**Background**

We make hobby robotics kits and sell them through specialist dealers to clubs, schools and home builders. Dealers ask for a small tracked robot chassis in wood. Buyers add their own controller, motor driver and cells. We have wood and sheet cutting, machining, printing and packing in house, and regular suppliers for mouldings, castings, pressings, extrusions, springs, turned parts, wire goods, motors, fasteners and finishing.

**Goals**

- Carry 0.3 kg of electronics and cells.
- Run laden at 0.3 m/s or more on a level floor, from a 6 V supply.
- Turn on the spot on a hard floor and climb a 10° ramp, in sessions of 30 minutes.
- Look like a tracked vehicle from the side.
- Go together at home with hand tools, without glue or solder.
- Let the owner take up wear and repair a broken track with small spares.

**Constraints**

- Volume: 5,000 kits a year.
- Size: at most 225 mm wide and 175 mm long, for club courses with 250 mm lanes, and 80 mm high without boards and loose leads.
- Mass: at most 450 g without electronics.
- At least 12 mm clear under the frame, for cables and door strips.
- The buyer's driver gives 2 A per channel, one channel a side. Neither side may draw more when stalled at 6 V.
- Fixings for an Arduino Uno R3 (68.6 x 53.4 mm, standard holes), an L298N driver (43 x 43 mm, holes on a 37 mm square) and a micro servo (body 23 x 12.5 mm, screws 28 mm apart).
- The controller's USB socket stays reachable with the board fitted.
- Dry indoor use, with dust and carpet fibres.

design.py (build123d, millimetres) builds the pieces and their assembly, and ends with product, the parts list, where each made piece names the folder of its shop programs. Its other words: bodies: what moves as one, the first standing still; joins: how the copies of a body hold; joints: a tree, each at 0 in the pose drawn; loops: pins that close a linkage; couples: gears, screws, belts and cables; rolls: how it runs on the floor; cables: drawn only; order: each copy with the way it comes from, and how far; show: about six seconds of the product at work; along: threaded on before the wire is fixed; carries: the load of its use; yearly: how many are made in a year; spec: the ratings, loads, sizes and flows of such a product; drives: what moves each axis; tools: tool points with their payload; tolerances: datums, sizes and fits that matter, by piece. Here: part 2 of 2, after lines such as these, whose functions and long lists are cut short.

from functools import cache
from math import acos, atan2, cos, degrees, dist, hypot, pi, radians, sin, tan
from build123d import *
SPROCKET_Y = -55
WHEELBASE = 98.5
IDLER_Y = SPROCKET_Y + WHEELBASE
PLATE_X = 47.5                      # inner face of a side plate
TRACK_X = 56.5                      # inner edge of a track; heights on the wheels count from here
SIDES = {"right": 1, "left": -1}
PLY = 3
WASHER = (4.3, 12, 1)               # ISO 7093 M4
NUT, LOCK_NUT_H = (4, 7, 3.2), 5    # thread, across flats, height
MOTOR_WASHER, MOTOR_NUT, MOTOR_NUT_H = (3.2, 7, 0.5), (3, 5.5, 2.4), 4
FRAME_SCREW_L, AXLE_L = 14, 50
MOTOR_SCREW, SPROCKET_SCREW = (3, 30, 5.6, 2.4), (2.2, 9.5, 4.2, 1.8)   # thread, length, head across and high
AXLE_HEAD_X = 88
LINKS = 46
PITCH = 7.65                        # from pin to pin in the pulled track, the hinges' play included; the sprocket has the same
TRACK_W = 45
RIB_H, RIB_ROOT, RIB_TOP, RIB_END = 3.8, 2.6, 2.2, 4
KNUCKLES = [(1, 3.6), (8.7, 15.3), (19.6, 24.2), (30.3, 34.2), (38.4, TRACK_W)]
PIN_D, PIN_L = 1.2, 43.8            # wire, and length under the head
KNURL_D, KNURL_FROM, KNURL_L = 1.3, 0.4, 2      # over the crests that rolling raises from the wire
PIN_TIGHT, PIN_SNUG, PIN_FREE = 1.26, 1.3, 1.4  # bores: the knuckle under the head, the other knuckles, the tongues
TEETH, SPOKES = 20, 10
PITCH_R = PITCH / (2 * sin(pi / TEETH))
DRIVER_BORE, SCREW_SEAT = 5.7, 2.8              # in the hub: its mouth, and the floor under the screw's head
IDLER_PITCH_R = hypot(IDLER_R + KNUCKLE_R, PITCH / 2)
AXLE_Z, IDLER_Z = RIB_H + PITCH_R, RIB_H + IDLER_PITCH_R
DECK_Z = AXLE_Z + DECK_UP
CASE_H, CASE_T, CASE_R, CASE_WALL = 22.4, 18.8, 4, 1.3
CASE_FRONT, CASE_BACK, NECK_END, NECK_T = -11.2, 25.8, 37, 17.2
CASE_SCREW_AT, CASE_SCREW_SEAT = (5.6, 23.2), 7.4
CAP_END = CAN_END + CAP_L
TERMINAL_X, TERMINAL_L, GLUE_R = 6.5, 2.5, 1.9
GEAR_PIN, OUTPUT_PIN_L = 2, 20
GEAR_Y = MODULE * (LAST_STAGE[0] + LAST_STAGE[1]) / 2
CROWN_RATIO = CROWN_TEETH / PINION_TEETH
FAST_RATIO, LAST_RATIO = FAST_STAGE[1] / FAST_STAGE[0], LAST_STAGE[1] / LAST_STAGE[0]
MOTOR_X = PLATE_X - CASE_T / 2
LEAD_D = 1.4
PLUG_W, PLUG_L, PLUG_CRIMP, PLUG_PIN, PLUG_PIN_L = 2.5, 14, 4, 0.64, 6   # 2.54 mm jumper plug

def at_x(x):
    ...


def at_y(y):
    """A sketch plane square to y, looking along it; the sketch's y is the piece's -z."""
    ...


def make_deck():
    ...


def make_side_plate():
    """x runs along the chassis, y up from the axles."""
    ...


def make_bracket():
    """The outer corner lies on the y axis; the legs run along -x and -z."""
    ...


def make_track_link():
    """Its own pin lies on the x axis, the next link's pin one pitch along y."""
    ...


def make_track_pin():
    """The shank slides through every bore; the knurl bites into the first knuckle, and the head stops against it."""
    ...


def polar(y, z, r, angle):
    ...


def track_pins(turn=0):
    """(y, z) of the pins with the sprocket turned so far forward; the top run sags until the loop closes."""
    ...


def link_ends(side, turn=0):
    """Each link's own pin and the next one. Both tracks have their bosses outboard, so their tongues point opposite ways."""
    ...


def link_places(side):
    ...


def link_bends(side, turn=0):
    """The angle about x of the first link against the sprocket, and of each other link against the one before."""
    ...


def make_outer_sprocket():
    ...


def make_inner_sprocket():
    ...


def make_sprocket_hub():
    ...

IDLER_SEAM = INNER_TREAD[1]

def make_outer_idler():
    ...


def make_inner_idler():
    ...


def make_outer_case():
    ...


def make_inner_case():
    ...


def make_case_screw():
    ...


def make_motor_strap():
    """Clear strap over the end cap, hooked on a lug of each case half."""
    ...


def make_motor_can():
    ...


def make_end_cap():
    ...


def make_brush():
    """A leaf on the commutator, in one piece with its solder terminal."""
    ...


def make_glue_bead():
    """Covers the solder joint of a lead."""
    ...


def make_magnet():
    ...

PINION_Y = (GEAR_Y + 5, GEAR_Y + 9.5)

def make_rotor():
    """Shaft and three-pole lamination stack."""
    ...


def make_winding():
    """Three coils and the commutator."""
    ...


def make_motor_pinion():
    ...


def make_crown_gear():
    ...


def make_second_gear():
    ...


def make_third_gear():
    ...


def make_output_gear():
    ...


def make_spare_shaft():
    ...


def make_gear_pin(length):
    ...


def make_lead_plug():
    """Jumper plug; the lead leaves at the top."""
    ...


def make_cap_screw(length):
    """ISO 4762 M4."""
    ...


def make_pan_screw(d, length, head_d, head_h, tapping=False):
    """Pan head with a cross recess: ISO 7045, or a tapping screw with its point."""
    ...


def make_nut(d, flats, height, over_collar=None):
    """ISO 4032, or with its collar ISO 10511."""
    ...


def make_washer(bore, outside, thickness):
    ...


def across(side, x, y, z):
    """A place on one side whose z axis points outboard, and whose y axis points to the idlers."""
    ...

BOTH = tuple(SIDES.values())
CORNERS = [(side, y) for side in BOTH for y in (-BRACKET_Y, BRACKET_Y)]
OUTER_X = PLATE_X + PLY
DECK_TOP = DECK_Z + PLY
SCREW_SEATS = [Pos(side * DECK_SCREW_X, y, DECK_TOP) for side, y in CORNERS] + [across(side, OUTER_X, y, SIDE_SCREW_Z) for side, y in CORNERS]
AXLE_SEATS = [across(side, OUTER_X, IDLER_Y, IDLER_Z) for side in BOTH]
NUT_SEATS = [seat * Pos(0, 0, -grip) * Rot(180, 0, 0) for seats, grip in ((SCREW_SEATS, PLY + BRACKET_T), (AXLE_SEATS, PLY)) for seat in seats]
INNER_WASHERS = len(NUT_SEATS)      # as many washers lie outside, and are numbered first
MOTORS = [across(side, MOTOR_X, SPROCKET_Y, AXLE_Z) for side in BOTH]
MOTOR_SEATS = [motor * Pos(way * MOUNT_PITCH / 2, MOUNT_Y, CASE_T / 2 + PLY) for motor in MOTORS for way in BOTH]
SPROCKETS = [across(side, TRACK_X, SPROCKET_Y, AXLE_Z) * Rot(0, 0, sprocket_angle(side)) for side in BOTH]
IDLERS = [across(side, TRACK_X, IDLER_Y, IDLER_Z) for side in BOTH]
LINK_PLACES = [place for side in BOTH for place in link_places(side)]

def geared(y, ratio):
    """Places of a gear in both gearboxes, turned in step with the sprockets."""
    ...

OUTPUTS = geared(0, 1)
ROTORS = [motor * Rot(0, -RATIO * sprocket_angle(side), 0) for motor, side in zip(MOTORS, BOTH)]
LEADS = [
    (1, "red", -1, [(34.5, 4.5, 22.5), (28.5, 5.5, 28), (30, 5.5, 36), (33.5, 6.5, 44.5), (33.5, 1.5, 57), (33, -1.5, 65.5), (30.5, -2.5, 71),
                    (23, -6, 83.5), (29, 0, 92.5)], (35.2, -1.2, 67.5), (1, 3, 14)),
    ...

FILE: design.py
PLUGS = [Location(Plane(foot, z_dir=way)) for *_, foot, way in LEADS]


def lead(side, colour, terminal, way_up, foot, way):
    way = Vector(way).normalized()
    points = [Vector(side * MOTOR_X, SPROCKET_Y + CAP_END + TERMINAL_L, AXLE_Z + terminal * TERMINAL_X), *map(Vector, way_up), Vector(foot) + way * PLUG_L]
    ways = [Vector(0, 1, 0), *[((b - a).normalized() + (c - b).normalized()).normalized() for a, b, c in zip(points, points[1:], points[2:])], -way]
    through = [*zip(points, ways), (Vector(foot) + way * PLUG_CRIMP, -way)]
    return {"d": LEAD_D, "finish": f"{colour} plastic", "through": [["frame", list(p), list(w)] for p, w in through]}


if __name__ == "__main__":
    side_plate, bracket, link, pin = make_side_plate(), make_bracket(), make_track_link(), make_track_pin()
    hub, inner_sprocket, outer_sprocket = make_sprocket_hub(), make_inner_sprocket(), make_outer_sprocket()
    inner_idler, outer_idler = make_inner_idler(), make_outer_idler()
    frame_screw, axle, nut, lock_nut = make_cap_screw(FRAME_SCREW_L), make_cap_screw(AXLE_L), make_nut(*NUT), make_nut(*NUT, LOCK_NUT_H)
    washer, motor_washer, motor_nut = make_washer(*WASHER), make_washer(*MOTOR_WASHER), make_nut(*MOTOR_NUT, MOTOR_NUT_H)
    motor_screw, sprocket_screw = make_pan_screw(*MOTOR_SCREW), make_pan_screw(*SPROCKET_SCREW, tapping=True)
    outer_case, inner_case, case_screw, strap = make_outer_case(), make_inner_case(), make_case_screw(), make_motor_strap()
    can, end_cap, brush, magnet, rotor, winding = make_motor_can(), make_end_cap(), make_brush(), make_magnet(), make_rotor(), make_winding()
    pinion, crown, second, third, output = make_motor_pinion(), make_crown_gear(), make_second_gear(), make_third_gear(), make_output_gear()
    spare_shaft, gear_pin, output_pin, plug = make_spare_shaft(), make_gear_pin(CASE_T - 1), make_gear_pin(OUTPUT_PIN_L), make_lead_plug()
    glue_bead = make_glue_bead()

    assembly = Compound(children=[
        Pos(0, 0, DECK_Z) * make_deck(),  # Deck-1
        *[Location(at_x(x)) * Pos(0, AXLE_Z) * side_plate for x in (PLATE_X, -OUTER_X)],  # Side plate
        *[Pos(side * PLATE_X, y, DECK_Z) * Rot(0, 0, 90 - 90 * side) * bracket for side, y in CORNERS],  # Bracket
        *[seat * washer for seat in SCREW_SEATS + AXLE_SEATS + NUT_SEATS],  # Washer
        *[seat * Pos(0, 0, WASHER[2]) * frame_screw for seat in SCREW_SEATS],  # Frame screw
        *[seat * Pos(0, 0, WASHER[2]) * nut for seat in AXLE_SEATS],  # Nut
        *[seat * Pos(0, 0, WASHER[2]) * lock_nut for seat in NUT_SEATS],  # Lock nut
        *[across(side, AXLE_HEAD_X, IDLER_Y, IDLER_Z) * axle for side in BOTH],  # Idler axle
        *[place * inner_idler for place in IDLERS],  # Inner idler
        *[place * outer_idler for place in IDLERS],  # Outer idler
        *[place * hub for place in SPROCKETS],  # Sprocket hub
        *[place * inner_sprocket for place in SPROCKETS],  # Inner sprocket
        *[place * outer_sprocket for place in SPROCKETS],  # Outer sprocket
        *[place * Pos(0, 0, SCREW_SEAT) * sprocket_screw for place in SPROCKETS],  # Sprocket screw
        *[place * link for place in LINK_PLACES],  # Track link
        *[place * Pos(KNUCKLES[0][0], 0, 0) * Rot(0, 90, 0) * pin for place in LINK_PLACES],  # Track pin
        *[seat * Pos(0, 0, -PLY - CASE_T) * Rot(180, 0, 0) * motor_screw for seat in MOTOR_SEATS],  # Motor screw
        *[seat * motor_washer for seat in MOTOR_SEATS],  # Motor washer
        *[seat * Pos(0, 0, MOTOR_WASHER[2]) * motor_nut for seat in MOTOR_SEATS],  # Motor nut
        *[m * outer_case for m in MOTORS],  # Outer gear case
        *[m * inner_case for m in MOTORS],  # Inner gear case
        *[m * Pos(way * CASE_SCREW_AT[0], CASE_SCREW_AT[1], CASE_SCREW_SEAT) * case_screw for m in MOTORS for way in BOTH],  # Case screw
        *[m * strap for m in MOTORS],  # Motor strap
        *[m * can for m in MOTORS],  # Motor can
        *[m * end_cap for m in MOTORS],  # Motor end cap
        *[m * Rot(0, turn, 0) * brush for m in MOTORS for turn in (0, 180)],  # Motor brush
        *[m * Rot(0, turn, 0) * glue_bead for m in MOTORS for turn in (0, 180)],  # Glue bead
        *[m * Rot(0, turn, 0) * magnet for m in MOTORS for turn in (0, 180)],  # Motor magnet
        *[place * rotor for place in ROTORS],  # Motor rotor
        *[place * winding for place in ROTORS],  # Rotor winding
        *[place * Location(at_y(PINION_Y[0])) * pinion for place in ROTORS],  # Motor pinion
        *[m * Pos(0, GEAR_Y, 0) * gear_pin for m in MOTORS],  # Gear pin
        *[place * crown for place in geared(GEAR_Y, -LAST_RATIO * FAST_RATIO ** 2)],  # Crown gear
        *[place * second for place in geared(0, LAST_RATIO * FAST_RATIO)],  # Second gear
        *[place * third for place in geared(GEAR_Y, -LAST_RATIO)],  # Third gear
        *[place * output for place in OUTPUTS],  # Output gear
        *[place * output_pin for place in OUTPUTS],  # Output pin
        *[place * spare_shaft for place in OUTPUTS],  # Spare shaft end
        *[place * plug for place in PLUGS],  # Lead plug
    ])

# ================================================================ product
GEARMOTOR = "TT gearmotor, 48:1 gearbox with size 130 brushed motor, 3 to 9 V, 200 rpm and 1.5 A stalled at 6 V"
YELLOW, WHITE = "#f2ea1e plastic", "white plastic"
# Parts of one gearmotor: copies, material, finish, grams
GEARMOTOR_PARTS = {
    "Outer gear case": (1, "ABS", YELLOW, 4), "Inner gear case": (1, "ABS", YELLOW, 4), "Case screw": (2, "steel", "zinc steel", 0.4),
    "Motor strap": (1, "PVC", "clear", 0.6), "Motor can": (1, "steel", "zinc steel", 6), "Motor end cap": (1, "PA6", "black plastic", 0.7),
    "Motor brush": (2, "phosphor bronze", "brass", 0.1), "Motor magnet": (2, "ferrite", "dark grey plastic", 2),
    "Motor rotor": (1, "steel", "steel", 4), "Rotor winding": (1, "copper", "copper", 2), "Motor pinion": (1, "acetal (POM)", WHITE, 0.1),
    "Gear pin": (1, "steel", "steel", 0.4), "Crown gear": (1, "acetal (POM)", WHITE, 0.6), "Second gear": (1, "acetal (POM)", WHITE, 1),
    "Third gear": (1, "acetal (POM)", WHITE, 0.5), "Output gear": (1, "acetal (POM)", WHITE, 1.1), "Output pin": (1, "steel", "steel", 0.5),
    "Spare shaft end": (1, "acetal (POM)", WHITE, 0.3), "Glue bead": (2, "hot-melt glue", "clear", 0.05),
}


def copies(name, n, each=1):
    """The copies of a piece on side n (1 right, 2 left)."""
    return [f"{name}-{k}" for k in range((n - 1) * each + 1, n * each + 1)]


def put(names, way, travel):
    return {"put": names, "from": way, "travel": travel}


def hinge(name, on, at, axis=(1, 0, 0)):
    return {"name": name, "type": "hinge", "on": on, "moves": name, "at": list(at), "axis": list(axis)}


def bolt_steps(numbers, way):
    """Frame screws with both their washers and their lock nuts; way points to the heads."""
    back = [-v for v in way]
    return [put([f"Washer-{k}" for k in numbers], way, 10), put([f"Frame screw-{k}" for k in numbers], way, 15),
            put([f"Washer-{INNER_WASHERS + k}" for k in numbers], back, 25), put([f"Lock nut-{k}" for k in numbers], back, 25)]


def track_steps(n, side):
    """The wheels stand on two posts of a nest, outer face down. Each link is laid against the one before and pinned at once
    from above, its boss resting on the nest. The last one is swung in from inside the lower run, where pliers can also
    reach its pins under the side plate, to open the track later."""
    links, pins, places, inward = copies("Track link", n, LINKS), copies("Track pin", n, LINKS), link_places(side), [-side, 0, 0]
    first = min(range(LINKS), key=lambda k: dist(link_ends(side)[k][0], (SPROCKET_Y + WHEELBASE / 2, RIB_H)))
    *middle, last = [(first + k) % LINKS for k in range(1, LINKS)]
    steps = [put([links[first]], [0, 0, -1], 15)]
    for k in middle:
        steps += [put([links[k]], list(-places[k].z_axis.direction), 15), put([pins[k]], inward, PIN_L + 5)]
    swing = {"at": list(places[last].position), "axis": [side, 0, 0], "angle": CLOSING_SWING}
    path = [[0, *polar(0, 0, 3, radians(90 - side * (90 - CLOSING_SWING)))], [0, 0, 12], [-side * (TRACK_W + 10), 0, 0]]
    return steps + [{"put": [links[last]], "turn": swing, "path": path}, put([pins[last], pins[first]], inward, PIN_L + 5)]


def side_steps(n, name, side):
    """One side plate takes its gearmotor on the bench and goes on the brackets; then both wheels go on with their track."""
    out, inward, axle = [side, 0, 0], [-side, 0, 0], len(SCREW_SEATS) + n
    return [
        {"group": f"{name} side", "steps": [
            {"put": [f"Side plate-{n}"]},
            put([c for part, (each, *_) in GEARMOTOR_PARTS.items() for c in copies(part, n, each)], inward, 15),
            put(copies("Motor screw", n, 2), inward, 35), put(copies("Motor washer", n, 2), out, 15), put(copies("Motor nut", n, 2), out, 15)]},
        {"group": f"{name} idler", "steps": [{"put": [f"Inner idler-{n}"]}, put([f"Outer idler-{n}"], out, 10), put([f"Idler axle-{n}"], out, 65),
                                             put([f"Nut-{n}"], inward, 20), put([f"Washer-{axle}"], inward, 20)]},
        {"group": f"{name} sprocket", "steps": [{"put": [f"Inner sprocket-{n}"]}, put([f"Outer sprocket-{n}"], out, 10), put([f"Sprocket hub-{n}"], inward, 15)]},
        {"group": f"{name} running gear", "steps": [{"put": [f"@{name} sprocket"]}, put([f"@{name} idler"], inward, 65), *track_steps(n, side)]},
        put([f"@{name} side"], out, 35), *bolt_steps([2 * n + 3, 2 * n + 4], out),
        put([f"@{name} running gear"], out, 25), put([f"Sprocket screw-{n}"], out, 60),
        put([f"Washer-{INNER_WASHERS + axle}"], inward, 15), put([f"Lock nut-{axle}"], inward, 15),
    ]


def track_pose(name, side, turn):
    """Sprocket, idler and every hinge of one track, with the sprocket turned so far forward."""
    bends = {f"{name} link {k}": round((now - drawn + 180) % 360 - 180, 3) for k, (drawn, now) in enumerate(zip(link_bends(side), link_bends(side, turn)), 1)}
    return {f"{name} sprocket": turn, f"{name} idler": turn * PITCH_R / IDLER_PITCH_R, **bends}


def drive(start, end, seconds):
    count, steps = round(abs(end[0] - start[0]) / SHOW_STEP), []
    for k in range(1, count + 1):
        right, left = (a + (b - a) * k / count for a, b in zip(start, end))
        move = {"roll": (right + left) / 2 * PITCH * TEETH / 360, **track_pose("right", 1, right), **track_pose("left", -1, left)}
        steps.append({"move": move, "seconds": seconds / count, "steady": True})
    return steps


PAYLOAD_KG = 0.3
CLOSING_SWING = 40                  # by which the last link of a track is tilted to go in
SHOW_STEP = 6
SHOW_LEGS = [((0, 0), (180, 180), 2), ((180, 180), (90, 90), 1), ((90, 90), (180, 0), 1), ((180, 0), (90, 90), 1), ((90, 90), (0, 0), 1)]
LINK_SWING = (-8, 44)               # what two free links allow: backward, and toward the wheels
SEAT_SWING = (-35, 0.5)             # a link on the sprocket: lifted off it, and down in the next seat
bodies, joins, joints, loops, couples, drives = {"frame": []}, [], [], [], [], []
for n, (name, side) in enumerate(SIDES.items(), 1):
    bodies |= {
        f"{name} sprocket": [f"{p}-{n}" for p in ("Output gear", "Output pin", "Spare shaft end", "Sprocket hub", "Inner sprocket", "Outer sprocket", "Sprocket screw")],
        f"{name} idler": [f"Inner idler-{n}", f"Outer idler-{n}"],
        f"{name} third gear": [f"Third gear-{n}"], f"{name} second gear": [f"Second gear-{n}"], f"{name} crown gear": [f"Crown gear-{n}"],
        f"{name} rotor": [f"Motor rotor-{n}", f"Rotor winding-{n}", f"Motor pinion-{n}"],
    }
    # Solvent cement joins the ABS halves of each wheel on their spigot, and the hub in its socket
    joins += [[f"Inner sprocket-{n}", f"Outer sprocket-{n}", "glue"], [f"Inner idler-{n}", f"Outer idler-{n}", "glue"],
              [f"Sprocket hub-{n}", f"Inner sprocket-{n}", "glue"], [f"Sprocket hub-{n}", f"Output gear-{n}", "press"]]
    joints += [hinge(f"{name} {part}", "frame", (side * MOTOR_X, SPROCKET_Y + y, AXLE_Z))
               for part, y in (("sprocket", 0), ("third gear", GEAR_Y), ("second gear", 0), ("crown gear", GEAR_Y))]
    joints += [hinge(f"{name} rotor", "frame", (side * MOTOR_X, SPROCKET_Y + CASE_BACK, AXLE_Z), (0, side, 0)),
               hinge(f"{name} idler", "frame", (side * (TRACK_X + IDLER_SEAM), IDLER_Y, IDLER_Z))]
    for part, driver, ratio, between in (("third gear", "sprocket", -LAST_RATIO, ("Third gear", "Output gear")),
                                         ("second gear", "third gear", -FAST_RATIO, ("Second gear", "Third gear")),
                                         ("crown gear", "second gear", -FAST_RATIO, ("Crown gear", "Second gear")),
                                         ("rotor", "crown gear", CROWN_RATIO, ("Motor pinion", "Crown gear"))):
        couples.append({"follows": f"{name} {part}", "drive": f"{name} {driver}", "ratio": ratio, "between": [f"{p}-{n}" for p in between]})
    drives.append({"joint": f"{name} sprocket", "by": [f"Motor can-{n}", f"Motor rotor-{n}"], "rated": 0.03, "peak": 0.08, "speed": 1200})
    # The track is a closed chain that the teeth drive without end, each seat taking a knuckle and letting it go half a turn later.
    middle, before = side * (TRACK_X + TRACK_W / 2), f"{name} sprocket"
    seated = track_pose(name, side, 90)[f"{name} link 1"]
    for k, (link_copy, pin_copy, (at, _), bent) in enumerate(zip(copies("Track link", n, LINKS), copies("Track pin", n, LINKS), link_ends(side), link_bends(side)), 1):
        body = f"{name} link {k}"
        swing = [side * a - bent for a in LINK_SWING] if k > 1 else [seated + side * a for a in SEAT_SWING]
        bodies[body] = [link_copy, pin_copy]
        joins.append([pin_copy, link_copy, "press"])
        joints.append(hinge(body, before, (middle, *at)) | {"range": sorted(swing), "limp": True})
        before = body
    loops.append({"between": [before, f"{name} link 1"], "at": [middle, *track_pins()[0]], "axis": [1, 0, 0]})

# The brackets go on the bare deck, so that a straight socket reaches their nuts from below
order = [
    {"put": ["Deck-1"]}, put(copies("Bracket", 1, len(CORNERS)), [0, 0, -1], 20), *bolt_steps(range(1, len(CORNERS) + 1), [0, 0, 1]),
    *[step for n, row in enumerate(SIDES.items(), 1) for step in side_steps(n, *row)],
    *[put([f"Lead plug-{k}"], list(Vector(way).normalized()), 10) for k, (*_, way) in enumerate(LEADS, 1)],
]

product = {
    "name": "Wooden tracked robot chassis kit",
    "yearly": 5000,
    "pieces": {
        "Deck": {"folder": "deck", "material": "plywood", "finish": "plywood"},
        "Side plate": {"folder": "side_plate", "material": "plywood", "finish": "plywood"},
        "Bracket": {"folder": "bracket", "material": "stainless steel 304", "finish": "stainless steel 304"},
        "Track link": {"folder": "track_link", "material": "acetal (POM)", "finish": "black plastic"},
        "Track pin": {"folder": "track_pin", "material": "cold-heading steel C10C", "finish": "blackened steel"},
        "Sprocket hub": {"folder": "sprocket_hub", "material": "ABS", "finish": "#85888f plastic"},
        "Inner sprocket": {"folder": "inner_sprocket", "material": "ABS", "finish": "#7497ad plastic"},
        "Outer sprocket": {"folder": "outer_sprocket", "material": "ABS", "finish": "#7497ad plastic"},
        "Inner idler": {"folder": "inner_idler", "material": "ABS", "finish": "black plastic"},
        "Outer idler": {"folder": "outer_idler", "material": "ABS", "finish": "#8f96bd plastic"},
        "Frame screw": {"bought": f"ISO4762 M4x{FRAME_SCREW_L}", "finish": "stainless steel 304"},
        "Idler axle": {"bought": f"ISO4762 M4x{AXLE_L}", "finish": "blackened steel"},
        "Nut": {"bought": "ISO4032 M4", "finish": "stainless steel 304"},
        "Lock nut": {"bought": "ISO10511 M4", "finish": "stainless steel 304"},
        "Washer": {"bought": "ISO 7093 large washer M4, 4.3 x 12 x 1", "material": "stainless steel 304", "finish": "stainless steel 304", "grams": 0.8},
        "Motor screw": {"bought": "ISO7045 M{}x{}".format(*MOTOR_SCREW), "finish": "stainless steel 304"},
        "Motor washer": {"bought": "ISO7089 M3", "finish": "stainless steel 304"},
        "Motor nut": {"bought": "ISO10511 M3", "finish": "stainless steel 304"},
        "Sprocket screw": {"bought": "TAPPING {}x{}".format(*SPROCKET_SCREW)},
        "Lead plug": {"bought": "jumper plug 2.54 mm, one pin, 3 A", "material": "PA6", "finish": "black plastic", "grams": 0.2},
        **{name: {"bought": GEARMOTOR, "material": material, "finish": finish, "grams": grams} for name, (_, material, finish, grams) in GEARMOTOR_PARTS.items()},
    },
    # The knurl's crests bite into the first knuckle at both ends of the scatter, and the shank still slides through it
    "tolerances": {"Track link": {"features": [{"at": [sum(KNUCKLES[0]) / 2, 0, 0], "d": PIN_TIGHT, "size": [-0.04, 0.025]}]},
                   "Track pin": {"features": [{"at": [0, 0, KNURL_FROM + KNURL_L / 2], "d": KNURL_D, "size": [0, 0.03]}]}},
    "bodies": bodies,
    "joins": joins,
    "joints": joints,
    "couples": couples,
    "drives": drives,
    "loops": loops,
    "tools": [{"on": "Deck-1", "at": [0, 0, DECK_TOP], "payload_kg": PAYLOAD_KG}],
    "rolls": {"along": [0, -1, 0], "wheels": []},
    # Supply: the kit has no board, cell, switch or sensor. One rail, 3 to 8 V (6 V nominal), comes from the buyer's cells through
    # one H-bridge of 2 A a motor. Each motor takes 0.2 A free and 1.5 A stalled, by a red and a black lead of 0.25 mm2
    # from its two brush terminals through the deck to jumper plugs rated 3 A. The plugs are parked in the lead holes.
    "cables": [lead(*row) for row in LEADS],
    "order": order,
    "show": [step for leg in SHOW_LEGS for step in drive(*leg)],
    "carries": [{"on": ["Deck-1"], "newtons": round(9.81 * PAYLOAD_KG)}],
    "spec": {"size": [203, 155, None], "grams": 405, "volts": 6},
}
